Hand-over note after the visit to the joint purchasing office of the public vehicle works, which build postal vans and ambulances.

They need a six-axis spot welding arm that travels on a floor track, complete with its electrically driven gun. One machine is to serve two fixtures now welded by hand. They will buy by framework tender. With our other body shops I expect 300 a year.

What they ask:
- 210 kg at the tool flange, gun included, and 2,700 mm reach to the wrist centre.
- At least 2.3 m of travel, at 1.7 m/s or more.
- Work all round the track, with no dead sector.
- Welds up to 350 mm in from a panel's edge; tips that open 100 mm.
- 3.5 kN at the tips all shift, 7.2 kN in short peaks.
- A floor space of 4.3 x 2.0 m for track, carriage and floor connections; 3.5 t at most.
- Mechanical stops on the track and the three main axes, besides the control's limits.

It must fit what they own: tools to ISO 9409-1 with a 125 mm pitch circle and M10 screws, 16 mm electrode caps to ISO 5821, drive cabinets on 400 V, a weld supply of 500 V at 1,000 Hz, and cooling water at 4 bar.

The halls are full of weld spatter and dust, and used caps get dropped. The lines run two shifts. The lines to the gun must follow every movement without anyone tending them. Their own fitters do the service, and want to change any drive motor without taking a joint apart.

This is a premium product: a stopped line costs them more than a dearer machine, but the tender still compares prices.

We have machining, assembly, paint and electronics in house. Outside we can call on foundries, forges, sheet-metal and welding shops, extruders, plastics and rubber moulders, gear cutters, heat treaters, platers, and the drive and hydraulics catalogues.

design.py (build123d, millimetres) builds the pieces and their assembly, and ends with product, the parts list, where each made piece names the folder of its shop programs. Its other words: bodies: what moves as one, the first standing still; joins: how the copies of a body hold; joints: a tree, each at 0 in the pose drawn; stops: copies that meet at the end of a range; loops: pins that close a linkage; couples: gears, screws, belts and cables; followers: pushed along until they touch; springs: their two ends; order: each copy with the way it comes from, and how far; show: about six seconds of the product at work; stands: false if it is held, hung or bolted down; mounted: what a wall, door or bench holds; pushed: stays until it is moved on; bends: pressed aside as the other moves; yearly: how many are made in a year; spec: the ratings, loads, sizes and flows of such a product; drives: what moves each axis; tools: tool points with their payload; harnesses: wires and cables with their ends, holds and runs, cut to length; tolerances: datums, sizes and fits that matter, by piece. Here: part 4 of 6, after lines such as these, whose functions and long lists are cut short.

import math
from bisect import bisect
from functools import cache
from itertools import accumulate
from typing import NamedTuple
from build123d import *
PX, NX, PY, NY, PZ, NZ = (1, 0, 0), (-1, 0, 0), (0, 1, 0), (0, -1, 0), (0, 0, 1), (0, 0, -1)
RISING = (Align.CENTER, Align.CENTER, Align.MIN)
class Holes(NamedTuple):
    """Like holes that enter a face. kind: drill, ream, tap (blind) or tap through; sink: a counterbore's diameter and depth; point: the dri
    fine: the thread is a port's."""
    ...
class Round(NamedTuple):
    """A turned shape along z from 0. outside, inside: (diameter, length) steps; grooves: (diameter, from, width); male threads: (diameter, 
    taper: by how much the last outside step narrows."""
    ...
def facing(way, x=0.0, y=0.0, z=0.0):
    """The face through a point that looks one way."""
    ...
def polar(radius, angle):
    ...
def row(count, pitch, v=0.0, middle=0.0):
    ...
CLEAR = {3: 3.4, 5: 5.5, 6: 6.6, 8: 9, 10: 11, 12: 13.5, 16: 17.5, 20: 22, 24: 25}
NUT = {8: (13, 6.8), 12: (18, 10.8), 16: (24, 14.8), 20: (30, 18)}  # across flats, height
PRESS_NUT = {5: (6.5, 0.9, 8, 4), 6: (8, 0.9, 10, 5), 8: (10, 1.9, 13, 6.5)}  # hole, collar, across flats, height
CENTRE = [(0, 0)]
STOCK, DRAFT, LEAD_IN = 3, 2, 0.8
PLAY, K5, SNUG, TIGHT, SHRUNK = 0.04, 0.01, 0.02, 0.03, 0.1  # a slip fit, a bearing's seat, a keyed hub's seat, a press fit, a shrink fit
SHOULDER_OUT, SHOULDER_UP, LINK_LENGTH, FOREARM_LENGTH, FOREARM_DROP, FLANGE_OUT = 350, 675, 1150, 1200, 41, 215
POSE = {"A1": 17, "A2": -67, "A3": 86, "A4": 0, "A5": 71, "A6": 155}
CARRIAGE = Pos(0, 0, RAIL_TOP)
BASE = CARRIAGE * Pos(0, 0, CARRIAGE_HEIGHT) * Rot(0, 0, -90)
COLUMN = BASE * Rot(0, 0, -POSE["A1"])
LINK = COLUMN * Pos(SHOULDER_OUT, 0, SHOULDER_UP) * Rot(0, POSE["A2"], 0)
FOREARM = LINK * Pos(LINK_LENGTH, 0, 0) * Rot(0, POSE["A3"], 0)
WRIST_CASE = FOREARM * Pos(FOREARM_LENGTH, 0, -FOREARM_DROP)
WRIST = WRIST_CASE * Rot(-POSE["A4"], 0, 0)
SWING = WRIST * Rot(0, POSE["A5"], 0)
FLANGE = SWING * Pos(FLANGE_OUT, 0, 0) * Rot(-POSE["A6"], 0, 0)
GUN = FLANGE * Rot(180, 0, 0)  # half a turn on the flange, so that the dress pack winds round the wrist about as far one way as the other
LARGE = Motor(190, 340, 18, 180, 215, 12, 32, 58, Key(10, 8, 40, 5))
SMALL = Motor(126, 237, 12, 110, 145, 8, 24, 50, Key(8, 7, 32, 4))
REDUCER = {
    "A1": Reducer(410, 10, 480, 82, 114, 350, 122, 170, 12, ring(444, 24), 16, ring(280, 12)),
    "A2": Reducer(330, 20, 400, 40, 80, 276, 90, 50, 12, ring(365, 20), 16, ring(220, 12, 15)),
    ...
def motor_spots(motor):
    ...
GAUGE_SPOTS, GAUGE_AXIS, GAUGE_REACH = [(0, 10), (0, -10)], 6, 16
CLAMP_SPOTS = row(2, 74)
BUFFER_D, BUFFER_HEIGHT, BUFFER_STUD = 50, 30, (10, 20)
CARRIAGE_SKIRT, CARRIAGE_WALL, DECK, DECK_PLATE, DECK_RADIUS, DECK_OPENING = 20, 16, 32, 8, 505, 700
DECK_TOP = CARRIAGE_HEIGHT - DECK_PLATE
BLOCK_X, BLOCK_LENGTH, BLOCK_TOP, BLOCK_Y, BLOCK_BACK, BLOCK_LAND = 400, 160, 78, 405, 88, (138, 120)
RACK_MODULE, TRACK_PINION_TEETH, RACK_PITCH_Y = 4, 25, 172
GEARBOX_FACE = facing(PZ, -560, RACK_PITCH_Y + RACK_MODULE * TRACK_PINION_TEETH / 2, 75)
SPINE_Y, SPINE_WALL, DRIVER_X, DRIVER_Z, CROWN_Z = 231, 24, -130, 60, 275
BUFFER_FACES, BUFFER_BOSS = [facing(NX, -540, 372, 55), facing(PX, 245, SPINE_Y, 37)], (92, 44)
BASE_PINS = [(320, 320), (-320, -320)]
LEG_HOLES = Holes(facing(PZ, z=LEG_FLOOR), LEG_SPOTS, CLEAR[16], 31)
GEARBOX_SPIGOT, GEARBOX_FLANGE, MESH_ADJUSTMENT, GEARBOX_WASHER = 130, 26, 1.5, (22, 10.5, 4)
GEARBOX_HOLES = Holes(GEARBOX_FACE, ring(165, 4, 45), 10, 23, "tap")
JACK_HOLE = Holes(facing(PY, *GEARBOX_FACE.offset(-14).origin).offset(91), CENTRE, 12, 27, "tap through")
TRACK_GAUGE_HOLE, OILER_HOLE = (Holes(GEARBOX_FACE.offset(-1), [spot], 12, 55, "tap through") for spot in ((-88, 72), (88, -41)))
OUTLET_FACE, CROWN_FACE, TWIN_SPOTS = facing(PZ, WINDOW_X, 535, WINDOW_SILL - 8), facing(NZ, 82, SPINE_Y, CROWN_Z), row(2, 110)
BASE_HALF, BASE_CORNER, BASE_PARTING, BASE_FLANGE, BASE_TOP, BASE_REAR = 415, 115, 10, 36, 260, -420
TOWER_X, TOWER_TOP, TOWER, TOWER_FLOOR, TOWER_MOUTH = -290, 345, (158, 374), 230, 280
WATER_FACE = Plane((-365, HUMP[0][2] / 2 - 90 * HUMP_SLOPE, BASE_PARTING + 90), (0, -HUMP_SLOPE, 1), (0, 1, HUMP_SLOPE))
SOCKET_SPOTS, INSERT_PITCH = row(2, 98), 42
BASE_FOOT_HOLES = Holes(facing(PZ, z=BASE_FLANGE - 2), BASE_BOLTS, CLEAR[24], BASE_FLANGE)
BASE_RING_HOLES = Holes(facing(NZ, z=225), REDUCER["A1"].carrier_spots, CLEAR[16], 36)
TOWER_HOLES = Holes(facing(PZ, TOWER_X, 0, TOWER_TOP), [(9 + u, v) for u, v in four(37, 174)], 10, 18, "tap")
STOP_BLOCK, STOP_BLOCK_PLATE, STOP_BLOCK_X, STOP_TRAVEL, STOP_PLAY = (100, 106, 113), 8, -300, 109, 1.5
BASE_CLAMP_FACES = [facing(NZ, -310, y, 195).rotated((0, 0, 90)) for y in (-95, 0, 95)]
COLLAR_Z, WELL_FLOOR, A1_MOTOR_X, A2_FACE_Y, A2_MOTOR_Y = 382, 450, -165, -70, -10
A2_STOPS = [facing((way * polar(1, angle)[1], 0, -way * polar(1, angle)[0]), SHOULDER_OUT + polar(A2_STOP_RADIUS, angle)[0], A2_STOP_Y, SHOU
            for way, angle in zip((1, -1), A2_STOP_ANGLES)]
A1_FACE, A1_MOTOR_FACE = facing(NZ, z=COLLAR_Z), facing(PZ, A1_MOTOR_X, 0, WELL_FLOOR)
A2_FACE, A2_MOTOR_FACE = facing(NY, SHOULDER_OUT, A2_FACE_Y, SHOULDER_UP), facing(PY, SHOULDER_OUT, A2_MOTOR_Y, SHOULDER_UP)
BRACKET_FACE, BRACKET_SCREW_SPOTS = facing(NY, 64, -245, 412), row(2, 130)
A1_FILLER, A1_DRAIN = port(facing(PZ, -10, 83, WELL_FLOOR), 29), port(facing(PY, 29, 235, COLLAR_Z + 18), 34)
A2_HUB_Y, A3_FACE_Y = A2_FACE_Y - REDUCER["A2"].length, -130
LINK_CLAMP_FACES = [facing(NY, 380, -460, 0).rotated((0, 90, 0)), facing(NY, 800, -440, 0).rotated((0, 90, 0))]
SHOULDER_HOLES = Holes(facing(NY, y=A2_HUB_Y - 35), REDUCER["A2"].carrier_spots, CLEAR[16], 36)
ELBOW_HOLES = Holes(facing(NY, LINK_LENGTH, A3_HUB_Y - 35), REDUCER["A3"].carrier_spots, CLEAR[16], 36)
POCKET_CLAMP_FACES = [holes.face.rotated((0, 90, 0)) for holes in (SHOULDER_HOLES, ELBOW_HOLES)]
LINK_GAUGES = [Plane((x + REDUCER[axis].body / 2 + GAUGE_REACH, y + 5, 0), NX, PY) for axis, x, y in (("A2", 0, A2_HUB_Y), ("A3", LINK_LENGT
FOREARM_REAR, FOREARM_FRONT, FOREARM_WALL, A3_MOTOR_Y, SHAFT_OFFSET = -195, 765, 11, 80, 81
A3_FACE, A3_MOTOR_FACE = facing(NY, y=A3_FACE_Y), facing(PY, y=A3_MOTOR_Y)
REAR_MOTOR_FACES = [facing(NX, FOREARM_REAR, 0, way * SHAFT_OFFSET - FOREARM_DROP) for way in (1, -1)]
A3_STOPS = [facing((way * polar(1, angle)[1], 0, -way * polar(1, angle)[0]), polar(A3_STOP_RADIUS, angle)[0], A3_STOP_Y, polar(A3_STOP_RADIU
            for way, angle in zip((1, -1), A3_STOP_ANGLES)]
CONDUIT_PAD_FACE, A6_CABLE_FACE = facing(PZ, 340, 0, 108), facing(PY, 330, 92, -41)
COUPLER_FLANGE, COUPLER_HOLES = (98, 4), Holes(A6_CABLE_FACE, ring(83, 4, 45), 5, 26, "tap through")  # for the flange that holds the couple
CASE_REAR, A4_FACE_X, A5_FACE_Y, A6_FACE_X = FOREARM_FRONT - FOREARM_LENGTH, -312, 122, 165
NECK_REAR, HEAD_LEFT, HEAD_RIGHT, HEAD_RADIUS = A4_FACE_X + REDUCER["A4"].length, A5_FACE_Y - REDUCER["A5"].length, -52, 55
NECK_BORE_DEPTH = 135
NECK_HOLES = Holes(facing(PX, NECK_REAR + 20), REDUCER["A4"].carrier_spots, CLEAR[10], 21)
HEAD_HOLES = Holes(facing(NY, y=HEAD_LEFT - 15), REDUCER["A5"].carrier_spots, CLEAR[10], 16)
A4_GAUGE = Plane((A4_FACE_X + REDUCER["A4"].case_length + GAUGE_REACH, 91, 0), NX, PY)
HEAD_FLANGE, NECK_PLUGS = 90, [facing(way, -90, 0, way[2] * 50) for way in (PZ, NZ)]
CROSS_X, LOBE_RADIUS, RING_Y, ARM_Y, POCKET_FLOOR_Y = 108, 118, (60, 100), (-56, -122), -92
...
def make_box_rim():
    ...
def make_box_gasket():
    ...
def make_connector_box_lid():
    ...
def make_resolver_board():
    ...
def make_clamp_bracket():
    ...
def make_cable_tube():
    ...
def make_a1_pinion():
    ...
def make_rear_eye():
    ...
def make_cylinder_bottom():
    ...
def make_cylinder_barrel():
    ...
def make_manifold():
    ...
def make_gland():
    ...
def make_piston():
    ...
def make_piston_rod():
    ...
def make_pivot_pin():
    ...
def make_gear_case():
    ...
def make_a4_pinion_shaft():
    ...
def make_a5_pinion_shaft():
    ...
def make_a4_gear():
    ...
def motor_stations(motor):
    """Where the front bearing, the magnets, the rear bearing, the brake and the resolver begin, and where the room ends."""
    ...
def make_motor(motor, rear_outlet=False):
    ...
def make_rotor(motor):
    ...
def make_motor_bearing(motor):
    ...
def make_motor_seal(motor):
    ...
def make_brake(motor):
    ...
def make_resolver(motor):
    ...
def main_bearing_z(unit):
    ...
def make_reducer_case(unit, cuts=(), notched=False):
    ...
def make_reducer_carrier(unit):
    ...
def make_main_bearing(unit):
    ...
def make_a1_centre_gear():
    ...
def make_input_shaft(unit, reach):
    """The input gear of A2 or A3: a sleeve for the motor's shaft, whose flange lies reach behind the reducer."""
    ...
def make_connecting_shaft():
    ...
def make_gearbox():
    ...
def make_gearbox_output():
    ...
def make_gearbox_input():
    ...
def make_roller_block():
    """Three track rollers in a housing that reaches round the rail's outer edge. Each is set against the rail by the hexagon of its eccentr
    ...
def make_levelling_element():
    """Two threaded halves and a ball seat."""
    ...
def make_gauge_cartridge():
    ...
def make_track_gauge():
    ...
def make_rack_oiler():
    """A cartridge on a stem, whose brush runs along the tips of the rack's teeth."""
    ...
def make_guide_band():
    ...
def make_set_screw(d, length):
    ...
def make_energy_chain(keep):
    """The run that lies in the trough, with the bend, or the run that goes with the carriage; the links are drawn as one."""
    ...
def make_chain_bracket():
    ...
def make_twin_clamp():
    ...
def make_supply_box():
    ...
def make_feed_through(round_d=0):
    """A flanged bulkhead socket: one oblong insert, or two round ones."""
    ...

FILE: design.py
def make_water_valve():
    """A ball valve, and behind it a slant strainer; a hose is pushed into each end."""
    (front, rear), (stem, height) = VALVE_ENDS, VALVE_STEM
    strainer = Plane((0, 0, 72), PX, (0, 1, 0.8))
    with BuildPart() as valve:
        spin([(0, front), (8, front), (8, -VALVE_TAB[2]), (VALVE_THREAD / 2, -VALVE_TAB[2]), (VALVE_THREAD / 2, 10), (14, 16), (19, 26), (19, 50), (13, 58), (13, 100), (10, 100), (10, rear), (0, rear)])
        for z in (0, 56, 96):
            hexagon(facing(PZ, z=z), 30, 10)
        rod(facing(PX, z=stem), 14, height)
        rod(strainer, 22, 40)
        hexagon(strainer.offset(40), 24, 9)
        with BuildSketch(Plane((height, 0, stem + 34), PZ, PX)):  # the lever
            SlotOverall(92, 20)
        extrude(amount=7)
        fillet(valve.edges().group_by(Axis.X)[-1], 2.5)
    return valve.part


def make_entry_frame():
    length, width, thickness = ENTRY_FRAME
    with BuildPart() as frame:
        extrude(oblong(facing(PZ), length, width, 6), thickness)
        machine([ENTRY_HOLES, *[Holes(ENTRY_HOLES.face, [(x, 0)], bore, thickness) for x, bore in GROMMETS.values()]])
    return frame.part


def make_buffer(diameter, height, thread, stud):
    with BuildPart() as buffer:
        Cylinder(diameter / 2, height, align=RISING)
        fillet(buffer.edges().sort_by(Axis.Z)[-1], 3)
        rod(facing(PZ), thread, -stud)
    return buffer.part


def make_stop_block():
    """Polyurethane between two steel plates; it is waisted, so that it has room to bulge."""
    depth, length, height = STOP_BLOCK
    with BuildPart() as buffer:
        for side in (PY, NY):
            extrude(oblong(facing(side, 0, side[1] * length / 2, height / 2), depth, height, 6), -STOP_BLOCK_PLATE)
        chamfer([edge for end in (0, -1) for edge in buffer.edges().group_by(Axis.Y)[end]], 2.5)
        extrude(oblong(facing(PY, z=height / 2), depth - 8, height - 8, 16), length / 2 - STOP_BLOCK_PLATE, both=True)
    return buffer.part


def make_accumulator():
    with BuildPart() as vessel:
        rod(facing(PZ, z=45), 124, 158)
        fillet(vessel.edges().filter_by(GeomType.CIRCLE), 54)
        rod(facing(PZ), 30, 214)
        hexagon(facing(PZ, z=14), 36, 18)
        rod(facing(NZ), *ACCUMULATOR_STUD)
        spin([(0, -14), (5, -14), (5, 54), (36, 66), (56, 100), (56, 148), (36, 182), (0, 194)], mode=Mode.SUBTRACT)
    return vessel.part


def make_pressure_gauge():
    with BuildPart() as gauge:
        rod(facing(PZ), 12, -12)
        hexagon(facing(PZ), 17, 10)
        spin([(0, 10), (30, 10), (30, 32), (31.5, 32), (31.5, 38), (28, 38), (28, 36), (0, 36)])
    return gauge.part


def make_test_coupling():
    with BuildPart() as coupling:
        spin([(0, -10), (6, -10), (6, 8), (8, 8), (8, 16), (10, 16), (10, 32), (8, 34), (0, 34)])
        hexagon(facing(PZ), 17, 8)
    return coupling.part


def make_screw_plug():
    with BuildPart() as plug:
        rod(facing(PZ), 12, -12)
        rod(facing(PZ), 17, 4)
        hexagon(facing(PZ, z=4), 6, -6, Mode.SUBTRACT)
    return plug.part


def make_breather_plug():
    with BuildPart() as plug:
        spin([(0, -10), (6, -10), (6, 9), (8, 9), (8, 15), (6, 17), (0, 17)])
        hexagon(facing(PZ), 17, 7)
    return plug.part


def make_vent_filter():
    with BuildPart() as vent:
        spin([(0, -5), (2.5, -5), (2.5, 14), (7, 14), (7, 26), (5, 28), (0, 28)])
        hexagon(facing(PZ), 7, 14)
        rod(facing(PZ, z=-5), 2.5, 33, mode=Mode.SUBTRACT)
    return vent.part


def make_rod_end():
    with BuildPart() as end:
        rod(facing(PZ, z=-16), 88, 32)
        rod(facing(NX, -30), 40, 40)
        rod(facing(PZ, z=-20), 52, 40, mode=Mode.SUBTRACT)
        machine(ROD_END_CUTS)
    return end.part


def make_joint_ball():
    """The wide inner ring of a 40 mm spherical plain bearing; its sphere is drawn straight"""
    with BuildPart() as ball:
        spin([(20, -20), (28, -20), (28, -16.1), (25.95, -16.1), (25.95, 16.1), (28, 16.1), (28, 20), (20, 20)])
    return ball.part


def make_coupler_holder():
    with BuildPart() as holder:
        rod(facing(PZ), *COUPLER_FLANGE)
        rod(facing(PZ), 33, COUPLER_MOUTHS[1], COUPLER_SPOTS)
        rod(facing(PZ), 29, COUPLER_MOUTHS[0], COUPLER_SPOTS, Mode.SUBTRACT)
        rod(facing(PZ), CLEAR[5], COUPLER_FLANGE[1], COUPLER_HOLES.spots, Mode.SUBTRACT)
    return holder.part


def make_protector_ring():
    with BuildPart() as guard:
        spin([(REDUCER["A4"].flange / 2, 0), (134, 0), (134, 56), (REDUCER["A4"].flange / 2, 56)])
        fillet(guard.edges().filter_by(GeomType.CIRCLE).group_by(SortBy.RADIUS)[-1], 11)
    return guard.part


def make_transformer():
    (x0, x1), (z0, z1) = TRANSFORMER_X, TRANSFORMER_Z
    with BuildPart() as unit:
        extrude(rounded_outline([(x0, z0), (x1, z0), (x1, z1), (x0, z1)], 4, Plane.XZ), GUN_GAP / 2, both=True)
        for low, high in TERMINALS:
            block(x1 - 6, x1 + 52, -20, 20, low, high)
        extrude(oblong(facing(NX, x0, 0, WELD_SOCKET_Z), 76, 38, 5), SOCKET_DEPTH)
        rod(facing(NX, x0, 0, INLET_Z), 18, SOCKET_DEPTH, INLET_SPOTS)
        machine(TRANSFORMER_CUTS)
    return unit.part


def make_water_distributor():
    """A flow and a return gallery, each with four taps that have a throttle."""
    (length, depth), (x, _, z) = DISTRIBUTOR, DISTRIBUTOR_FACE.origin
    with BuildPart() as unit:
        extrude(oblong(facing(PY, x, 0, z + depth / 2), length, depth, 4), GUN_GAP / 2, both=True)
        for y, way in ((TAP_Y, PY), (-TAP_Y, NY)):
            for tap in WATER_TAPS.values():
                face = facing(NZ, tap, y, z)
                hexagon(face, 19, 8)
                spin([(0, 8), (8, 8), (8, 12), (10, 13), (10, 29), (8, 30), (8, TAP_LENGTH - 3), (9, TAP_LENGTH - 3), (9, TAP_LENGTH), (0, TAP_LENGTH)], face)
                spin([(0, 0), (4, 0), (4, 17), (7.5, 17), (7.5, 27), (0, 27)], facing(way, tap, y, z - 21))
        machine(DISTRIBUTOR_CUTS)
    return unit.part


def make_shunt():
    t, start, end, lead = SHUNT_THICKNESS, TERMINALS[1][0], LEVER_EDGE + SHUNT_THICKNESS, 2 / 3
    curve = [(450, start), (560, start), (560, end), (SHUNT_FOOT[0], end)]
    with BuildPart() as shunt:
        block(388, curve[0][0] + 1, -ARM_THICKNESS / 2, ARM_THICKNESS / 2, start - t, start)
        block(SHUNT_FOOT[0] - t * lead - 1, SHUNT_FOOT[0], -ARM_THICKNESS / 2, ARM_THICKNESS / 2, end - t, end)
        with BuildSketch(Plane.XZ):
            for k in range(SHUNT_LEAVES):
                with BuildLine():
                    upper, lower = (Bezier(*[(x - down * lead, z - down) for x, z in curve]) for down in ((k + 0.15) * t / SHUNT_LEAVES, (k + 0.85) * t / SHUNT_LEAVES))
                    for at in (0, 1):
                        Line(upper @ at, lower @ at)
                make_face()
        extrude(amount=ARM_THICKNESS / 2, both=True)
        rod(facing(PZ, z=start), CLEAR[8], -t, BUS_BAR_HOLES.spots[:2], Mode.SUBTRACT)
    return shunt.part


def make_shunt_foot():
    with BuildPart() as foot:
        block(*SHUNT_FOOT, -ARM_THICKNESS / 2, ARM_THICKNESS / 2, LEVER_EDGE, LEVER_EDGE + SHUNT_THICKNESS)
        rod(facing(PZ, z=LEVER_EDGE), CLEAR[8], SHUNT_THICKNESS, [(x, 0) for x in SHUNT_X], Mode.SUBTRACT)
    return foot.part


def make_gun_actuator():
    """A hollow servo motor round a roller screw, on two trunnions; the rod leaves along +z."""
    with BuildPart() as unit:
        extrude(oblong(facing(PZ, z=40), 100, 100, 14), -235)
        rod(facing(PZ, z=-195), 86, -22)
        rod(facing(PY, y=0.1 - GUN_GAP / 2), 40, GUN_GAP - 0.2)
        rod(facing(PY, y=-GUN_WIDTH / 2), 25 - PLAY, GUN_WIDTH)
        for mouth in ACTUATOR_SOCKETS:
            rod(facing(NX, *mouth), 26, -SOCKET_DEPTH)
        rod(facing(PZ, z=40), 28 + PLAY, -200, mode=Mode.SUBTRACT)
    return unit.part


def make_gun_actuator_rod():
    with BuildPart() as pushrod:
        extrude(rounded_outline([(-20, -50), (20, -50), (20, 20), (-20, 20)], 12, Plane.XZ), 32, both=True)
        half = ARM_THICKNESS / 2 + EYE_FLANGE + 0.1
        block(-20, 20, -half, half, -36, 20, Mode.SUBTRACT)
        rod(facing(PZ, z=-50), 28, -230)
        rod(facing(PY, y=-32), 20, 64, mode=Mode.SUBTRACT)
    return pushrod.part


def make_eye_bush():
    bore, seat, length = 10 + PLAY, (EYE_BORE + PLAY) / 2, ARM_THICKNESS / 2 - 0.5
    return turned_form((bore, -EYE_FLANGE), (15, -EYE_FLANGE), (15, 0), (seat, 0), (seat, length), (bore, length))


def make_electrode_cap():
    with BuildPart() as cap:
        spin([(CAP_CONE / 2, 0), (8, 0), (8, 13), (6.5, 17.5), (3, CAP_LENGTH), (0, CAP_LENGTH), (0, CAP_SEAT + 1.5), ((CAP_CONE - (CAP_SEAT + 1.5) * CAP_TAPER) / 2, CAP_SEAT + 1.5)])
    return cap.part


def make_water_elbow():
    with BuildPart() as elbow:
        rod(facing(PZ), 10, -8)
        hexagon(facing(PZ), 14, WATER_Y - ARM_THICKNESS / 2 + 8)
        rod(facing(NX, z=WATER_Y - ARM_THICKNESS / 2), 13, 22)
        rod(facing(NX, z=WATER_Y - ARM_THICKNESS / 2), 5, 22, mode=Mode.SUBTRACT)
        rod(facing(PZ, z=-8), 6, WATER_Y - ARM_THICKNESS / 2 + 12, mode=Mode.SUBTRACT)
    return elbow.part


# Standard parts

def make_key(key):
    with BuildPart() as piece:
        key_shape(Plane.XY, key)
    return piece.part


@cache
def make_screw(name):
    """Cap screws to ISO 4762, button head screws to ISO 7380, hexagon bolts to ISO 4017."""
    d, length = (int(size) for size in name.rpartition(" M")[2].split("x"))
    head, socket = {3: (5.5, 2.5), 5: (8.5, 4), 6: (10, 5), 8: (13, 6), 10: (16, 8), 12: (18, 10), 16: (24, 14), 24: (36, 19)}[d]
    with BuildPart() as screw:
        spin([(0, -length), (d / 2 - 0.5, -length), (d / 2, 0.5 - length), (d / 2, 0), (0, 0)])
        if name.startswith("Hexagon"):
            hexagon(facing(PZ), head, 0.625 * d)
        elif name.startswith("Button"):
            spin([(0, 0), (0.875 * d, 0), (0.875 * d, 0.15 * d), (0.5 * d, 0.55 * d), (0, 0.55 * d)])
            hexagon(facing(PZ, z=0.55 * d), socket - 1, -0.35 * d, Mode.SUBTRACT)
        else:
            spin([(0, 0), (head / 2, 0), (head / 2, 0.9 * d), (0.44 * head, d), (0, d)])
            hexagon(facing(PZ, z=d), socket, -0.55 * d, Mode.SUBTRACT)
    return screw.part


def make_nut(d):
    across_flats, height = NUT[d]
    with BuildPart() as nut:
        hexagon(facing(PZ), across_flats, height)
        rod(facing(PZ), d, height, mode=Mode.SUBTRACT)
    return nut.part


def make_stud(diameter, length):
    with BuildPart() as stud:
        rod(Plane.XY, diameter, length)
        chamfer(stud.edges().filter_by(GeomType.CIRCLE), LEAD_IN)
    return stud.part


def make_locating_pin(land=0):
    """Its shank lies under z = 0. land: what is left of each side of a diamond pin's head, which locates along y only."""
    shank, head = (20 + K5) / 2, (20 - SNUG) / 2
    with BuildPart() as pin:
        spin([(0, -24), (shank - 1, -24), (shank, -22), (shank, 0), (head, 0), (head, 28), (head - 3, 36), (0, 36)])
        for way in (1, -1) if land else ():
            with BuildSketch():
                Polygon((way * land / 2, -head), (way * 7, 0), (way * land / 2, head), (way * 20, head), (way * 20, -head), align=None)
            extrude(amount=36, dir=PZ, mode=Mode.SUBTRACT)
    return pin.part


def make_spring_sleeve():
    outer, inner, length = CAM_SLEEVE
    with BuildPart() as sleeve:
        add(turned(Round([(outer + PLAY, length)], [(inner, length)])))
        block(0, outer, -0.5, 0.5, 0, length, Mode.SUBTRACT)
    return sleeve.part

def make_press_nut(d):
    """Its knurled collar bites into the hole in a sheet."""
    hole, collar, across_flats, height = PRESS_NUT[d]
    with BuildPart() as nut:
        hexagon(facing(PZ), across_flats, height)
        rod(facing(PZ), hole + PLAY, -collar)
        rod(facing(PZ, z=-collar), d, collar + height, mode=Mode.SUBTRACT)
    return nut.part


def make_anchor_washer():
    return tube(*ANCHOR_WASHER)


def make_standoff():
    with BuildPart() as standoff:
        hexagon(facing(PZ), 5.5, STANDOFF)
        rod(facing(PZ), 3, -5)
        rod(facing(PZ, z=STANDOFF), 3, -7, mode=Mode.SUBTRACT)
    return standoff.part


def make_race(seat, land, width, track):
    """One ring of a deep-groove bearing."""
    # The balls are drawn as a rib in the outer ring, which runs in the inner ring's groove
    low, high, top = (width - track) / 2, (width + track) / 2, land / 2 - 0.8
    return turned_form((seat / 2, 0), (land / 2, 0), (land / 2, low), (top, low), (top, high), (land / 2, high), (land / 2, width), (seat / 2, width))


def make_roller_inner_ring():
    """Of a cylindrical roller bearing NJ 202, with its rib at the far end."""
    width = ROLLER_BEARING[1]
    return turned_form((7.5, 0), (9.65, 0), (9.65, 8.5), (10.8, 8.5), (10.8, width), (7.5, width))


def make_roller_outer_ring():
    # The rollers are drawn as one with the ring
    r, width = ROLLER_BEARING[0] / 2, ROLLER_BEARING[1]
    return turned_form((14, 0), (r, 0), (r, width), (14, width), (14, 8.45), (9.7, 8.45), (9.7, 2.55), (14, 2.55))


def make_circlip(groove, outer, thickness):
    with BuildPart() as clip:
        add(tube(outer, groove, thickness))
        block(0, outer, -groove / 8, groove / 8, 0, thickness, Mode.SUBTRACT)
    return clip.part


def make_wave_washer():
    """Three waves, at its working height."""
    outer, inner, thickness = WAVE_WASHER
    wave = (WAVE_HEIGHT - thickness) / 2
    rims = [Edge.make_spline([(*polar(d / 2, angle), wave + polar(wave, 3 * angle)[0]) for angle in range(0, 360, 10)], periodic=True) for d in (inner, outer)]
    with BuildPart() as washer:
        extrude(Face.make_surface_from_curves(*rims), thickness, dir=PZ)
    return washer.part


def make_o_ring(bore, cord):
    with BuildPart() as seal:
        Torus((bore + cord) / 2, cord / 2)
    return seal.part


# Where the copies stand

def on(frame, face, turn=0.0):
    return frame * face.location * Rot(0, 0, turn)


def each(frames, face, spots=CENTRE):
    return [on(frame, face) * Pos(*spot) for frame in (frames if isinstance(frames, list) else [frames]) for spot in spots]


def mouths(frames, holes):
    return each(frames, holes.face.offset(-holes.sink[1] if holes.sink else 0), holes.spots)


def behind(frames, cuts, sheet):
    """The far ends of holes through a sheet."""
    return [place * Rot(180, 0, 0) for holes in cuts for place in each(frames, holes.face.offset(-sheet.thickness), holes.spots)]


MODULES = [Pos(x, 0, 0) for x in MODULE_X]
SIDES = [module * Rot(0, 0, turn) for module in MODULES for turn in (0, 180)]
GIRDERS = [side * Pos(0, GIRDER_Y, GIRDER_BOTTOM + GIRDER_HEIGHT / 2) for side in SIDES]
RAILS = [Pos(BEAM_LEFT + MODULE_LENGTH, 0, GIRDER_TOP) * Rot(0, 0, turn) * Pos(0, RAIL_Y, 0) for turn in (0, 180)]
RAIL_DOWELS = [mouths(rail, hole)[0] * Pos(0, 0, GIRDER_WALL - SKIM - BEAM_DOWEL[1]) for rail in RAILS for hole in RAIL_DOWEL_HOLES]
RACKS = [Pos(x, RACK_PITCH_Y, GIRDER_TOP) * Rot(0, 0, 180) for x, _ in row(4, MODULE_LENGTH / 2, middle=BEAM_LEFT + MODULE_LENGTH)]
END_PLATES = [on(module, facing(PX, x)) for module in MODULES for x in (-MODULE_LENGTH / 2, BACK_LENGTH / 2)]
STOP_PLATE_AT, END_STOP_AT = facing(NX, BEAM_LEFT, BUFFER_FACES[0].origin.Y, STOP_PLATE_Z).location, Pos(END_STOP_X, SPINE_Y, GIRDER_TOP)
LEDGES = [module * Pos(0, LEDGE_Y, LEDGE_UNDERSIDE) for module in MODULES]
FEET = each(SIDES, facing(PZ, y=GIRDER_Y + BOLT_LINE), FOOT_SPOTS)
CHAIN_BRACKETS = [Pos(CHAIN_FIXED_X, CHAIN_Y, CHAIN_FLOOR), CARRIAGE * Pos(CHAIN_MOVING_X, CHAIN_Y, SHELF_Z)]
CHAIN_BEND, TWIN_CLAMPS = Pos(CHAIN_BEND_X, CHAIN_Y, CHAIN_FLOOR + CHAIN_HEIGHT / 2 + CHAIN_RADIUS), [on(CARRIAGE, OUTLET_FACE), Pos(1380, 600, 0), Pos(1290, CHAIN_Y + 55, 0) * Rot(0, 0, -50), on(CARRIAGE, CROWN_FACE)]
EARTH_POINTS = {"beam earth": on(GIRDERS[2], EARTH_HOLE.face.offset(-GIRDER_WALL)) * Rot(180, 0, 0), "box earth": on(BOX, BOX_EARTH_HOLE.face)}
CHAIN_DRIVER = CARRIAGE * Pos(DRIVER_X, 0, 0)
GEARBOX = on(CARRIAGE, GEARBOX_FACE)
GEARBOX_OUTPUT = GEARBOX * Rot(0, 0, -90 - math.degrees((GEARBOX_FACE.origin.X - BEAM_LEFT) / (RACK_MODULE * TRACK_PINION_TEETH / 2)))
SOCKETS = {**{name: on(BOX, face) for name, face in SOCKET_FACES.items()}, "water": on(BASE, WATER_FACE)}
BOARD, ENTRY_AT = BOX * Pos(*BOARD_AT, BOX_TRAY.thickness + STANDOFF), on(BOX, ENTRY_FACE)
VALVES = mouths(on(BOX, VALVE_TAB_FACE), VALVE_PORTS)
A6_TURN = 180 / SMALL_MITRE[1] - POSE["A5"]
MOTOR_AT = {"track": GEARBOX * Pos(0, 0, GEARBOX_LENGTH) * Rot(0, 0, 90), "A1": on(COLUMN, A1_MOTOR_FACE), "A2": on(COLUMN, A2_MOTOR_FACE, 180), "A3": on(FOREARM, A3_MOTOR_FACE),
            "A4": on(FOREARM, REAR_MOTOR_FACES[0]), "A5": on(FOREARM, REAR_MOTOR_FACES[1]), "A6": on(WRIST_CASE, facing(NX, CASE_BACK))}
ROTOR_AT = {axis: place * Rot(0, 0, {"A1": 180 / A1_PINION_TEETH.count, "A2": 180, "A4": -90, "A5": 90, "A6": -A6_TURN}.get(axis, 0)) for axis, place in MOTOR_AT.items()}
A1_PINION_AT = ROTOR_AT["A1"] * Pos(0, 0, 1 - LARGE.shaft_length)
MAIN_AXES, WRIST_AXES = ("track", "A1", "A2", "A3"), ("A4", "A5", "A6")
CASE_AT = {"A1": on(COLUMN, A1_FACE), "A2": on(COLUMN, A2_FACE), "A3": on(FOREARM, A3_FACE), "A4": on(WRIST_CASE, facing(PX, A4_FACE_X)),
           "A5": on(SWING, facing(NY, y=A5_FACE_Y)), "A6": on(SWING, facing(PX, A6_FACE_X))}
STOP_CAM_AT = CASE_AT["A1"] * Pos(0, 0, REDUCER["A1"].flange_width)
STOP_BLOCK_AT = BASE * Pos(STOP_BLOCK_X, 0, TOWER_FLOOR)
MAIN_BEARINGS = {axis: [place * Pos(0, 0, z) for z in main_bearing_z(REDUCER[axis])] for axis, place in CASE_AT.items()}
SHAFT_LINES = [on(WRIST_CASE, facing(PX, z=way * SHAFT_OFFSET), way * 90) for way in (1, -1)]
PINION_SHAFTS = [line * Pos(0, 0, PINION_REAR) for line in SHAFT_LINES]
CONNECTING_SHAFTS = each(SHAFT_LINES, facing(PZ, z=FOREARM_REAR - FOREARM_LENGTH + 20))
TUBE_LINE, A6_LINE = on(WRIST, facing(PX)), on(WRIST, facing(PX), A6_TURN)
CROSS_LINES, IDLER_LINE = each(SWING, facing(NY), [(0, 0), (CROSS_X, 0)]), on(SWING, facing(NY, CROSS_X / 2))
SLEEVE_Y, CROSS_SHAFT_Y = 36, 17
SLEEVES = [line * Pos(0, 0, SLEEVE_Y) for line in CROSS_LINES]
PINION_BEARINGS = [on(line, face) for line in SHAFT_LINES for face in (facing(NZ, z=CASE_BACK + REAR_SEAT), facing(PZ, z=CASE_FLOOR - ROLLER_BEARING[1]))]
SMALL_BEARINGS = [*[sleeve * Pos(0, 0, z) for sleeve in SLEEVES for z in (0, SLEEVE.length - 9)], IDLER_LINE * Pos(0, 0, 110)]
GEAR_CASE_AT, LOBE_COVER_AT, SIDE_COVER_AT = on(WRIST_CASE, facing(PX, CASE_BACK)), on(SWING, facing(PY, y=A5_FACE_Y)), on(SWING, facing(NY, y=ARM_Y[1]))
GAUGES = dict(zip(POSE, (on(on(BASE, TOWER_HOLES.face), A1_GAUGE), *[on(LINK, face) for face in LINK_GAUGES], on(WRIST, A4_GAUGE), on(SWING, A5_GAUGE), on(CASE_AT["A6"], A6_GAUGE))))
GAUGE_BODIES = ("carriage", "link arm", "link arm", "wrist", "swing", "swing")
PLUGS = [*[on(GEAR_CASE_AT, face) for face in OIL_PLUGS], *[on(WRIST, face) for face in NECK_PLUGS], on(LOBE_COVER_AT, LOBE_PLUG), *mouths(SIDE_COVER_AT, EGG_PLUGS),
         on(BALANCER, facing(NZ, PORT_X, 0, -MANIFOLD[1] / 2)), *[on(SWING, hole.face) for hole in MITRE_PORTS], on(COLUMN, A1_DRAIN.face)]
NECK_BEARINGS = [TUBE_LINE * Pos(0, 0, x) for x in (NECK_REAR, NECK_REAR + NECK_BORE_DEPTH - 9)]
CYLINDER, ROD_EYE = on(BALANCER, facing(PX)), BALANCER * Pos(ROD_EYE_AT.length, 0, 0)
PISTON_AT = on(ROD_EYE, facing(PX, -PISTON_TO_EYE))
MANIFOLD_AT, GLAND_AT = (CYLINDER * Pos(0, 0, MANIFOLD_END - depth) for depth in (MANIFOLD[2], GLAND.outside[0][1]))
HOSE_D, CONDUIT_D, SLEEVED_D, CLAMP_HEIGHT, HOLDER_HEIGHT, POST_LENGTH, TALL_POST_LENGTH = 56, 48, 30, 48, 58, 70, 150
BRACKET_AT = COLUMN * Pos(BRACKET_FACE.origin.X, 0, 0)
HOSE_CLAMPS = [on(BRACKET_AT, SHELF_FACES[0]), *[on(LINK, face) for face in LINK_CLAMP_FACES], *[place * Rot(0, 0, 90) for place in each(RETRACTOR, TRAY_FLOOR, TRAY_CLAMPS)]]
CONDUIT_CLAMPS = [on(BRACKET_AT, SHELF_FACES[1]), *[on(LINK, face) for face in POCKET_CLAMP_FACES], on(FOREARM, CONDUIT_PAD_FACE)]
CABLE_CLAMPS = [on(BASE, face) for face in BASE_CLAMP_FACES]
SLIDER_AT, SPRING_AT = on(RETRACTOR, TRAY_FLOOR) * Pos(SLIDER_X, SLIDE_Y), on(on(RETRACTOR, TRAY_FLOOR), facing(NX, SPRING_X, SPRING_Y, CLAMP_HEIGHT))
TOOL_FLANGE_AT, ADAPTER_AT, MOUNT_AT = on(FLANGE, facing(PX, -TOOL_FLANGE.length)), on(GUN, facing(PX, -ADAPTER.outside[0][1])), on(GUN, facing(PX, MOUNT_X))
GUN_CLAMP, HOLDER_ARM_AT = on(ADAPTER_AT, ADAPTER_PAD), on(GUN, facing(NY, y=ARM_PAD.origin.X + HOLDER_ARM_THICKNESS))
BALL_HOLDER = on(HOLDER_ARM_AT, BALL_HOLDER_FACE)
PORT_Z = {name: [face.offset(-depth).origin.Z for depth in PORT_DEPTHS[name]] for name, face in SHANK_FACES.items()}
GUN_SIDES = [on(GUN, facing(NY, y=y)) for y in (GUN_WIDTH / 2, -GUN_GAP / 2)]
GUN_MIDDLE, ACTUATOR_AT = on(GUN, facing(NY, y=ARM_THICKNESS / 2)), GUN * Pos(TRUNNION[0], 0, TRUNNION[1])
TOP_RAIL_FOOT = FOREARM * Pos(*TOP_RAIL_AT, RETRACTOR_TOP + RETRACTOR_LID.thickness)


def across_gun(way, y, spots):
    """Places on one side of the gun, at (x, z) spots, that look along way."""
    return [on(GUN, facing(way, x, y, z)) for x, z in spots]


def motor_screws(axis, motor):
    return each(MOTOR_AT[axis], facing(PZ, z=motor.flange), motor_spots(motor))


def case_screws(axis):
    return each(CASE_AT[axis], facing(PZ, z=REDUCER[axis].flange_width), REDUCER[axis].case_spots)


def clamp_screws(*clamps):
    return each(list(clamps), facing(PZ, z=12), CLAMP_SPOTS)


# Screws are class 10.9, and set with thread locker. Water and oil threads, and the faces of the gear rooms, take a liquid sealant
SCREWS = {  # what they fasten: their body, their kind, their places
    "rails": ("beam", "Cap screw M12x35", each(GIRDERS, facing(NZ, 0, BOLT_LINE, GIRDER_HEIGHT / 2 - GIRDER_WALL), RAIL_SPOTS)),
    "racks": ("beam", "Cap screw M10x45", mouths(RACKS, RACK_CUTS[0])),
    "rack covers": ("beam", "Button screw M5x12", mouths(MODULES, RACK_COVER_HOLES)),
    "modules": ("beam", "Cap screw M16x45", mouths(END_PLATES[2], JOINT_HOLES)),
    "end stop": ("beam", "Cap screw M12x30", mouths(END_STOP_AT, END_STOP_HOLES)),
    "stop plate": ("beam", "Cap screw M16x80", mouths(STOP_PLATE_AT, STOP_PLATE_HOLES)),
    "troughs": ("beam", "Button screw M6x12", mouths(MODULES, TROUGH_HOLES)),
    "fixed chain end": ("beam", "Button screw M6x16", each(CHAIN_BRACKETS[0], facing(PZ, z=5), BRACKET_SPOTS)),
    "tread covers": ("beam", "Cap screw M6x20", each(SIDES[1::2], facing(PY, 0, GIRDER_Y + GIRDER_WALL, COVER_SCREW_Z), COVER_SPOTS)),
    **{what: (body, "Cap screw M8x16", [EARTH_POINTS[what] * Pos(0, 0, EARTH_LUG)]) for what, body in (("beam earth", "beam"), ("box earth", "carriage"))},
    "roller blocks": ("carriage", "Cap screw M16x50", mouths(CARRIAGE, LEG_HOLES)),
    "chain driver": ("carriage", "Cap screw M10x20", mouths(CHAIN_DRIVER, DRIVER_HOLES)),
    "moving chain end": ("carriage", "Button screw M6x12", each(CHAIN_BRACKETS[1], facing(PZ, z=5), BRACKET_SPOTS)),
    "gearbox": ("carriage", "Cap screw M10x50", each(GEARBOX, GEARBOX_CUTS[0].face.offset(GEARBOX_WASHER[2]), GEARBOX_HOLES.spots)),
    "track motor": ("carriage", "Cap screw M12x35", motor_screws("track", LARGE)),
    "twin clamp": ("carriage", "Cap screw M8x25", [screw for face in (OUTLET_FACE, CROWN_FACE) for screw in each(CARRIAGE, face.offset(12), TWIN_SPOTS)]),
    "base": ("carriage", "Hexagon bolt M24x70", mouths(BASE, BASE_FOOT_HOLES)),
    "A1 carrier": ("carriage", "Cap screw M16x60", mouths(BASE, BASE_RING_HOLES)),
    "base clamps": ("carriage", "Cap screw M8x25", clamp_screws(*CABLE_CLAMPS)),
    "tower cover": ("carriage", "Cap screw M10x25", each(BASE, TOWER_HOLES.face.offset(TOWER_COVER_THICKNESS), TOWER_HOLES.spots)),
    "connector box": ("carriage", "Button screw M8x16", mouths(BOX, BOX_HOLES)),
    "sockets": ("carriage", "Button screw M5x12", each([SOCKETS[name] for name in SOCKET_AT], facing(PZ, z=4), SOCKET_SPOTS)),
    "water bulkhead": ("carriage", "Button screw M5x12", each(SOCKETS["water"], facing(PZ, z=4), SOCKET_SPOTS)),
    "board": ("carriage", "Cap screw M3x6", each(BOARD, facing(PZ, z=BOARD_SIZE[2]), BOARD_SPOTS)),
    "entry frame": ("carriage", "Cap screw M5x16", mouths(ENTRY_AT, ENTRY_HOLES)),
    "box lid": ("carriage", "Button screw M5x12", each(BOX, LID_FACE.offset(BOX_WALL), BOX_LID_SPOTS)),
    "A1 case": ("column", "Cap screw M12x100", [place for place, spot in zip(case_screws("A1"), REDUCER["A1"].case_spots) if spot not in STOP_CAM_SPOTS]),
    "stop cam": ("column", "Cap screw M12x130", mouths(STOP_CAM_AT, STOP_CAM_HOLES)),
    "A1 motor": ("column", "Cap screw M12x35", motor_screws("A1", LARGE)),
    "A2 case": ("column", "Cap screw M12x60", case_screws("A2")),
    "A2 motor": ("column", "Cap screw M12x35", motor_screws("A2", LARGE)),
    "clamp bracket": ("column", "Cap screw M8x20", mouths(BRACKET_AT, CLAMP_BRACKET_HOLES)),
    "column clamps": ("column", "Cap screw M8x25", clamp_screws(HOSE_CLAMPS[0], CONDUIT_CLAMPS[0])),
    "gland": ("balance cylinder", "Cap screw M10x35", mouths(GLAND_AT, GLAND_HOLES)),
    "A2 carrier": ("link arm", "Cap screw M16x60", mouths(LINK, SHOULDER_HOLES)),
    "A3 carrier": ("link arm", "Cap screw M16x60", mouths(LINK, ELBOW_HOLES)),
    "link clamps": ("link arm", "Cap screw M8x25", clamp_screws(*HOSE_CLAMPS[1:3], *CONDUIT_CLAMPS[1:3])),
    "A3 case": ("forearm", "Cap screw M10x55", case_screws("A3")),
    "A3 motor": ("forearm", "Cap screw M12x35", motor_screws("A3", LARGE)),
    "rear motors": ("forearm", "Cap screw M8x25", motor_screws("A4", SMALL) + motor_screws("A5", SMALL)),
    "A6 motor": ("forearm", "Cap screw M8x25", motor_screws("A6", SMALL)),
    "wrist": ("forearm", "Cap screw M8x180", case_screws("A4")),
    "forearm clamp": ("forearm", "Cap screw M8x25", clamp_screws(CONDUIT_CLAMPS[3])),
    "coupler holder": ("forearm", "Cap screw M5x16", each(FOREARM, A6_CABLE_FACE.offset(COUPLER_FLANGE[1]), COUPLER_HOLES.spots)),
    "tray": ("forearm", "Cap screw M10x20", each(RETRACTOR, TRAY_FLOOR, TRAY_SCREW_SPOTS)),
    "tray clamps": ("forearm", "Cap screw M8x25", clamp_screws(*HOSE_CLAMPS[3:])),
    "slide rail": ("forearm", "Button screw M5x12", each(RETRACTOR, TRAY_FLOOR.offset(3), SLIDE_HOLES.spots)),
    "top rail": ("forearm", "Button screw M8x40", each(TOP_RAIL_FOOT, facing(NZ, z=-RETRACTOR_LID.thickness), TOP_RAIL_SPOTS)),
    "tray lid": ("forearm", "Button screw M5x12", each(FOREARM, facing(PZ, z=RETRACTOR_TOP + RETRACTOR_LID.thickness), TRAY_LID_SPOTS)),
    "A4 carrier": ("wrist", "Cap screw M10x35", mouths(WRIST, NECK_HOLES)),
    "A5 carrier": ("wrist", "Cap screw M10x30", mouths(WRIST, HEAD_HOLES)),
    "lobe cover": ("swing", "Cap screw M8x50", mouths(LOBE_COVER_AT, LOBE_HOLES)),
    "sleeves": ("swing", "Cap screw M5x16", mouths(SLEEVES, SLEEVE_HOLES)),
    "side cover": ("swing", "Cap screw M6x20", mouths(SIDE_COVER_AT, EGG_HOLES)),
    "A6 case": ("swing", "Cap screw M8x35", case_screws("A6")),
    **{f"{axis} gauge": (body, "Cap screw M5x16", each(place, facing(PZ, z=GAUGE_AXIS), GAUGE_SPOTS)) for (axis, place), body in zip(GAUGES.items(), GAUGE_BODIES)},
    "tool flange": ("gun", "Cap screw M8x20", mouths(TOOL_FLANGE_AT, TOOL_FLANGE_CUTS[0])),
    "adapter": ("gun", "Cap screw M10x40", each(ADAPTER_AT, facing(PZ, z=ADAPTER.inside[0][1]), FLANGE_SPOTS)),
    "gun mount": ("gun", "Cap screw M10x50", each(ADAPTER_AT, ADAPTER_WELLS.face.offset(-ADAPTER_WELLS.depth), MOUNT_SPOTS)),
    "gun clamp": ("gun", "Cap screw M8x25", clamp_screws(GUN_CLAMP)),
    "holder arm": ("gun", "Cap screw M10x25", mouths(HOLDER_ARM_AT, HOLDER_ARM_CUTS[0])),
    "hose holder": ("gun", "Cap screw M8x25", clamp_screws(BALL_HOLDER)),
    "left plate": ("gun", "Cap screw M10x35", across_gun(PY, GUN_WIDTH / 2, SIDE_PLATE_CUTS[0].spots)),
    "right plate": ("gun", "Cap screw M10x35", across_gun(NY, -GUN_WIDTH / 2, SIDE_PLATE_CUTS[0].spots)),
    "fixed arm": ("gun", "Cap screw M12x170", across_gun(PY, GUN_WIDTH / 2, ARM_BOLT_SPOTS)),
    "bus bar": ("gun", "Cap screw M8x25", mouths(GUN * Pos(0, 0, TRANSFORMER_Z[1]), BUS_BAR_HOLES)),
    "shunt head": ("gun", "Cap screw M8x25", each(GUN, facing(NZ, z=TERMINALS[1][0] - SHUNT_THICKNESS), BUS_BAR_HOLES.spots[:2])),
    "shunt foot": ("lever", "Cap screw M8x25", each(GUN, facing(PZ, z=LEVER_EDGE + SHUNT_THICKNESS), [(x, 0) for x in SHUNT_X])),
    **{f"{name} holder": (body, "Cap screw M12x60", across_gun(NY, -ARM_THICKNESS / 2 - LAP_WASHER[2], LAP_BOLTS[name])) for name, body in zip(LAP_AT, ("gun", "lever"))},
}


def screwed(kind):
    return [place * make_screw(kind) for _, name, places in SCREWS.values() if name == kind for place in places]


def copies(piece, places):
    return [place * piece for place in places]


def motor_bearings(motor, axes):
    front, _, rear, *_ = motor_stations(motor)
    return copies(make_motor_bearing(motor), [MOTOR_AT[axis] * Pos(0, 0, z) for axis in axes for z in (front, rear)])


if __name__ == "__main__":
    assembly = Compound(children=[
        *copies(make_girder(), GIRDERS),  # Girder
        *copies(make_girder_back(), each(SIDES, facing(PZ, 0, GIRDER_Y - BACK_WIDTH, BACK_Z))),  # Girder back
        *copies(make_girder_rib(), [on(girder, facing(PX, x - GIRDER_WALL / 2, (GIRDER_WIDTH + GIRDER_WALL) / 2)) for girder in GIRDERS for x in RIB_X]),  # Girder rib

        *copies(make_cross_tie(), [on(module, facing(PZ, x, 0, GIRDER_BOTTOM - CROSS_TIE[2]), 90) for module in MODULES for x in CROSS_TIE_X]),  # Cross tie
        *copies(make_end_plate(), END_PLATES),  # End plate
        *copies(make_rack_ledge(), LEDGES),  # Rack ledge
        *copies(make_rail(), RAILS),  # Rail
        *copies(make_rack(), RACKS),  # Rack
        *copies(make_rack_cover(), MODULES),  # Rack cover
        *copies(make_stud(BEAM_DOWEL[0] + K5, BEAM_DOWEL[1]), each(END_PLATES[1], JOINT_PINS.face.offset(-GIRDER_WALL), JOINT_PINS.spots) + RAIL_DOWELS),  # Beam dowel
        *copies(make_foot_plate(), FEET),  # Foot plate
        *copies(make_stud(20, -STUD_LENGTH), each(FEET, facing(PZ, z=STUD_LENGTH))),  # Levelling stud
        *copies(make_levelling_element(), each(FEET, facing(PZ, z=PLATE))),  # Levelling element
        *copies(make_nut(20), [*each(FEET, facing(PZ, z=GIRDER_BOTTOM + GIRDER_WALL)), *each(FEET, facing(PZ, z=PLATE + ANCHOR_WASHER[2]), ANCHOR_SPOTS)]),  # Nut M20
        *copies(make_stud(20, -ANCHOR_LENGTH), each(FEET, facing(PZ, z=ANCHOR_LENGTH), ANCHOR_SPOTS)),  # Floor anchor
        *copies(make_anchor_washer(), mouths(FEET, FOOT_CUTS[1])),  # Anchor washer
        STOP_PLATE_AT * make_stop_plate(),  # Stop plate-1
        END_STOP_AT * make_end_stop(),  # End stop-1
        *copies(make_nut(16), each(END_PLATES[2], JOINT_HOLES.face.offset(-2 * GIRDER_WALL - NUT[16][1]), JOINT_HOLES.spots)),  # Nut M16
        *copies(make_buffer(*TRACK_BUFFER, *TRACK_BUFFER_STUD), [on(CARRIAGE, face) for face in BUFFER_FACES]),  # Track buffer
        *copies(make_chain_trough(), MODULES),  # Chain trough
        *copies(make_tread_cover(), MODULES),  # Tread cover
        CHAIN_BEND * make_energy_chain(Keep.BOTTOM),  # Chain lower run-1
        CHAIN_BEND * make_energy_chain(Keep.TOP),  # Chain upper run-1
        *copies(make_chain_bracket(), CHAIN_BRACKETS),  # Chain bracket
        Pos(SUPPLY_BOX_END, 0, 0) * make_supply_box(),  # Supply box-1
        CARRIAGE * make_carriage(),  # Carriage-1
        CARRIAGE * Pos(0, 0, DECK_TOP) * make_deck_plate(),  # Deck plate-1
        *copies(make_roller_block(), [CARRIAGE * Rot(0, 0, turn) * Pos(x, BLOCK_Y, 0) for turn in (0, 180) for x in (BLOCK_X, -BLOCK_X)]),  # Roller block
        CHAIN_DRIVER * make_chain_driver(),  # Chain driver-1
        *copies(make_twin_clamp(), TWIN_CLAMPS),  # Twin clamp
        GEARBOX * make_gearbox(),  # Gearbox-1
        *copies(tube(*GEARBOX_WASHER), mouths(GEARBOX, GEARBOX_CUTS[0])),  # Gearbox washer
        *copies(make_set_screw(12, 25), [on(GEARBOX, facing(PY, 0, GEARBOX_SPIGOT / 2 + 25, JACK_HOLE.face.origin.Z - GEARBOX_FACE.origin.Z)), *mouths(SWING, KEY_HOLES)]),  # Set screw M12x25
        mouths(CARRIAGE, OILER_HOLE)[0] * make_rack_oiler(),  # Rack oiler-1
        mouths(CARRIAGE, TRACK_GAUGE_HOLE)[0] * make_track_gauge(),  # Track gauge cartridge-1
        GEARBOX_OUTPUT * make_gearbox_output(),  # Gearbox output-1
        on(GEARBOX, Plane.XY, 90) * make_gearbox_input(),  # Gearbox input-1
        GEARBOX_OUTPUT * Pos(0, 0, -GEARBOX_SHAFT[1]) * make_track_pinion(),  # Track pinion-1
        *copies(make_motor(LARGE), [MOTOR_AT[axis] for axis in MAIN_AXES]),  # Main motor
        *copies(make_rotor(LARGE), [ROTOR_AT[axis] for axis in MAIN_AXES]),  # Main rotor
        *motor_bearings(LARGE, MAIN_AXES),  # Main motor bearing
        *copies(make_motor_seal(LARGE), [MOTOR_AT[axis] for axis in MAIN_AXES]),  # Main motor seal
        *copies(make_brake(LARGE), [MOTOR_AT[axis] for axis in MAIN_AXES]),  # Main brake
        *copies(make_resolver(LARGE), [MOTOR_AT[axis] for axis in MAIN_AXES]),  # Main resolver
        *copies(make_motor(SMALL), [MOTOR_AT["A4"], MOTOR_AT["A5"]]),  # Wrist motor
        MOTOR_AT["A6"] * make_motor(SMALL, rear_outlet=True),  # A6 motor-1
        *copies(make_rotor(SMALL), [ROTOR_AT[axis] for axis in WRIST_AXES]),  # Wrist rotor
        *motor_bearings(SMALL, WRIST_AXES),  # Wrist motor bearing
        *copies(make_motor_seal(SMALL), [MOTOR_AT[axis] for axis in WRIST_AXES]),  # Wrist motor seal
        *copies(make_brake(SMALL), [MOTOR_AT[axis] for axis in WRIST_AXES]),  # Wrist brake
        *copies(make_resolver(SMALL), [MOTOR_AT[axis] for axis in WRIST_AXES]),  # Wrist resolver
        BASE * make_base(),  # Base-1
        BASE * Pos(*BASE_PINS[0], -DECK_PLATE) * make_locating_pin(),  # Base dowel-1
        BASE * Pos(*BASE_PINS[1], -DECK_PLATE) * Rot(0, 0, 45) * make_locating_pin(land=2),  # Base diamond pin-1
        STOP_BLOCK_AT * make_stop_block(),  # Stop block-1
        STOP_CAM_AT * make_stop_cam(),  # Stop cam-1
        *copies(make_spring_sleeve(), each(STOP_CAM_AT, facing(PZ, z=-CAM_SLEEVE[2] / 2), STOP_CAM_SPOTS)),  # Cam sleeve
        on(BASE, TOWER_HOLES.face) * make_tower_cover(),  # Tower cover-1
        BOX * make_connector_box(),  # Connector box-1
        *copies(make_box_side(), [on(BOX, facing(PX, x)) for x in (-BOX_WIDTH / 2, BOX_TRAY.length / 2)]),  # Box side
        on(BOX, RIM_FACE.offset(-RIM_THICKNESS)) * make_box_rim(),  # Box rim-1
        on(BOX, VALVE_TAB_FACE) * make_valve_tab(),  # Valve tab-1
        *copies(make_water_valve(), VALVES),  # Water valve
        on(BOX, RIM_FACE) * make_box_gasket(),  # Box gasket-1
        on(BOX, LID_FACE) * make_connector_box_lid(),  # Connector box lid-1
        ENTRY_AT * make_entry_frame(),  # Entry frame-1
        *copies(make_feed_through(), [SOCKETS[name] for name in POWER_SOCKETS]),  # Power socket
        SOCKETS["signals"] * make_feed_through(26),  # Signal sockets-1
        SOCKETS["water"] * make_feed_through(20),  # Water bulkhead-1
        *copies(make_standoff(), each(BOARD, facing(PZ, z=-STANDOFF), BOARD_SPOTS)),  # Standoff
        BOARD * make_resolver_board(),  # Resolver board-1
        CASE_AT["A1"] * make_reducer_case(REDUCER["A1"], CASE_CUTS["A1"], notched=True),  # A1 reducer case-1
        on(BASE, A1_FACE) * make_reducer_carrier(REDUCER["A1"]),  # A1 reducer carrier-1
        *copies(make_main_bearing(REDUCER["A1"]), MAIN_BEARINGS["A1"]),  # A1 main bearing
        CASE_AT["A1"] * make_a1_centre_gear(),  # A1 reducer input-1
        BASE * Pos(0, 0, BASE_TOP - 12) * tube(160, 130, 12),  # A1 lip seal-1
        COLUMN * make_column(),  # Column-1
        BRACKET_AT * make_clamp_bracket(),  # Clamp bracket-1
        COLUMN * Pos(0, 0, WELL_FLOOR - CABLE_TUBE.length) * make_cable_tube(),  # Cable tube-1
        A1_PINION_AT * make_a1_pinion(),  # A1 pinion-1
        *copies(make_set_screw(8, 8), [on(A1_PINION_AT, A1_PINION_HOLE.face.offset(-1)), *mouths(CONNECTING_SHAFTS, HUB_SCREW_HOLE)]),  # Set screw M8x8
        *copies(tube(68, 50, 8), [MOTOR_AT[axis] * Pos(0, 0, -18) for axis in ("A2", "A3")]),  # Input seal
        *copies(make_buffer(BUFFER_D, BUFFER_HEIGHT, *BUFFER_STUD), [*[on(COLUMN, face) for face in A2_STOPS], *[on(FOREARM, face) for face in A3_STOPS]]),  # Axis buffer
        CASE_AT["A2"] * make_reducer_case(REDUCER["A2"], CASE_CUTS["A2"]),  # A2 reducer case-1
        on(LINK, facing(NY, y=A2_FACE_Y)) * make_reducer_carrier(REDUCER["A2"]),  # A2 reducer carrier-1
        *copies(make_main_bearing(REDUCER["A2"]), MAIN_BEARINGS["A2"]),  # A2 main bearing
        CASE_AT["A2"] * make_input_shaft(REDUCER["A2"], A2_MOTOR_Y - A2_FACE_Y),  # A2 reducer input-1
        LINK * make_link_arm(),  # Link arm-1
        on(BALANCER, facing(PY, y=-REAR_EYE.length / 2)) * make_rear_eye(),  # Rear eye-1
        on(BALANCER, facing(PY, y=-16)) * tube(62, 52, 32),  # Eye bearing outer ring-1
        on(BALANCER, facing(PY)) * make_joint_ball(),  # Eye bearing inner ring-1
        CYLINDER * Pos(0, 0, EYE_FLAT) * make_cylinder_bottom(),  # Cylinder bottom-1
        on(CYLINDER * Pos(0, 0, EYE_FLAT), VENT_HOLE.face) * make_vent_filter(),  # Vent filter-1
        CYLINDER * Pos(0, 0, BARREL_END - BARREL.length) * make_cylinder_barrel(),  # Cylinder barrel-1
        MANIFOLD_AT * make_manifold(),  # Manifold-1
        GLAND_AT * make_gland(),  # Gland-1
        GLAND_AT * tube(42, 30.8, 8),  # Rod seal-1
        GLAND_AT * Pos(0, 0, 7.5) * make_o_ring(52.2, 3.55),  # O-ring-1
        PISTON_AT * tube(55.8, 44, 4, 3.6),  # Piston seal-1
        PISTON_AT * make_guide_band(),  # Guide band-1
        *copies(make_test_coupling(), [mouths(MANIFOLD_AT, SIDE_PORTS)[0], on(BALANCER, facing(PZ, PORT_X, 0, MANIFOLD[1] / 2))]),  # Test coupling
        *copies(make_accumulator(), mouths(MANIFOLD_AT, MANIFOLD_CUTS[-1])),  # Accumulator
        mouths(MANIFOLD_AT, SIDE_PORTS)[1] * make_pressure_gauge(),  # Pressure gauge-1
        PISTON_AT * Pos(0, 0, 21.5) * make_o_ring(19.6, 2.65),  # Piston O-ring-1
        PISTON_AT * make_piston(),  # Piston-1
        PISTON_AT * make_piston_rod(),  # Piston rod-1
        on(ROD_EYE, facing(PY)) * make_rod_end(),  # Rod end-1
        on(ROD_EYE, facing(PY)) * make_joint_ball(),  # Rod end ball-1
        *copies(make_pivot_pin(), [on(BALANCER, facing(NY, y=96)), on(ROD_EYE, facing(NY, y=26))]),  # Pivot pin
        on(ROD_EYE, facing(PY, y=20.05)) * make_circlip(37.5, 47, 1.75),  # Circlip 40-1
        CASE_AT["A3"] * make_reducer_case(REDUCER["A3"], CASE_CUTS["A3"]),  # A3 reducer case-1
        on(LINK, facing(NY, LINK_LENGTH, A3_FACE_Y)) * make_reducer_carrier(REDUCER["A3"]),  # A3 reducer carrier-1
        *copies(make_main_bearing(REDUCER["A3"]), MAIN_BEARINGS["A3"]),  # A3 main bearing
        CASE_AT["A3"] * make_input_shaft(REDUCER["A3"], A3_MOTOR_Y - A3_FACE_Y),  # A3 reducer input-1
        FOREARM * make_forearm(),  # Forearm-1
        on(FOREARM, A6_CABLE_FACE) * make_coupler_holder(),  # Coupler holder-1
        *copies(make_connecting_shaft(), CONNECTING_SHAFTS),  # Connecting shaft
        GEAR_CASE_AT * make_gear_case(),  # Gear case-1
        on(WRIST_CASE, facing(PX, COUPLING_SEAL_X)) * tube(*COUPLING_SEAL),  # A6 motor seal-1
        PINION_SHAFTS[0] * make_a4_pinion_shaft(),  # A4 pinion shaft-1
        PINION_SHAFTS[1] * make_a5_pinion_shaft(),  # A5 pinion shaft-1
        *copies(make_circlip(14.3, 19, 1), each(SHAFT_LINES, facing(PZ, z=CIRCLIP_X - 1.05))),  # Circlip 15
        *copies(make_roller_inner_ring(), PINION_BEARINGS),  # Bearing NJ202 inner ring
        *copies(make_roller_outer_ring(), PINION_BEARINGS),  # Bearing NJ202 outer ring
        *copies(tube(ROLLER_BEARING[0], 15, 7), each(SHAFT_LINES, facing(PZ, z=CASE_BACK + 1))),  # Pinion seal
        *copies(make_screw_plug(), PLUGS),  # Screw plug
        on(COLUMN, A1_FILLER.face) * make_breather_plug(),  # Breather plug-1
        *copies(make_gauge_cartridge(), GAUGES.values()),  # Gauge cartridge
        *copies(make_race(15, 20.4, 9, 3.1), SMALL_BEARINGS),  # Bearing 6002 inner ring
        *copies(make_race(32, 20.5, 9, 3), SMALL_BEARINGS),  # Bearing 6002 outer ring
        *copies(make_key(KEY5), each(PINION_SHAFTS, key_face(*PINION_KEYSEAT))),  # Key 5
        TUBE_LINE * Pos(0, 0, A4_GEAR_X) * make_a4_gear(),  # A4 gear-1
        on(TUBE_LINE, facing(NZ, z=A4_GEAR_X - 0.05)) * make_circlip(*A4_CIRCLIP),  # Circlip 42-1
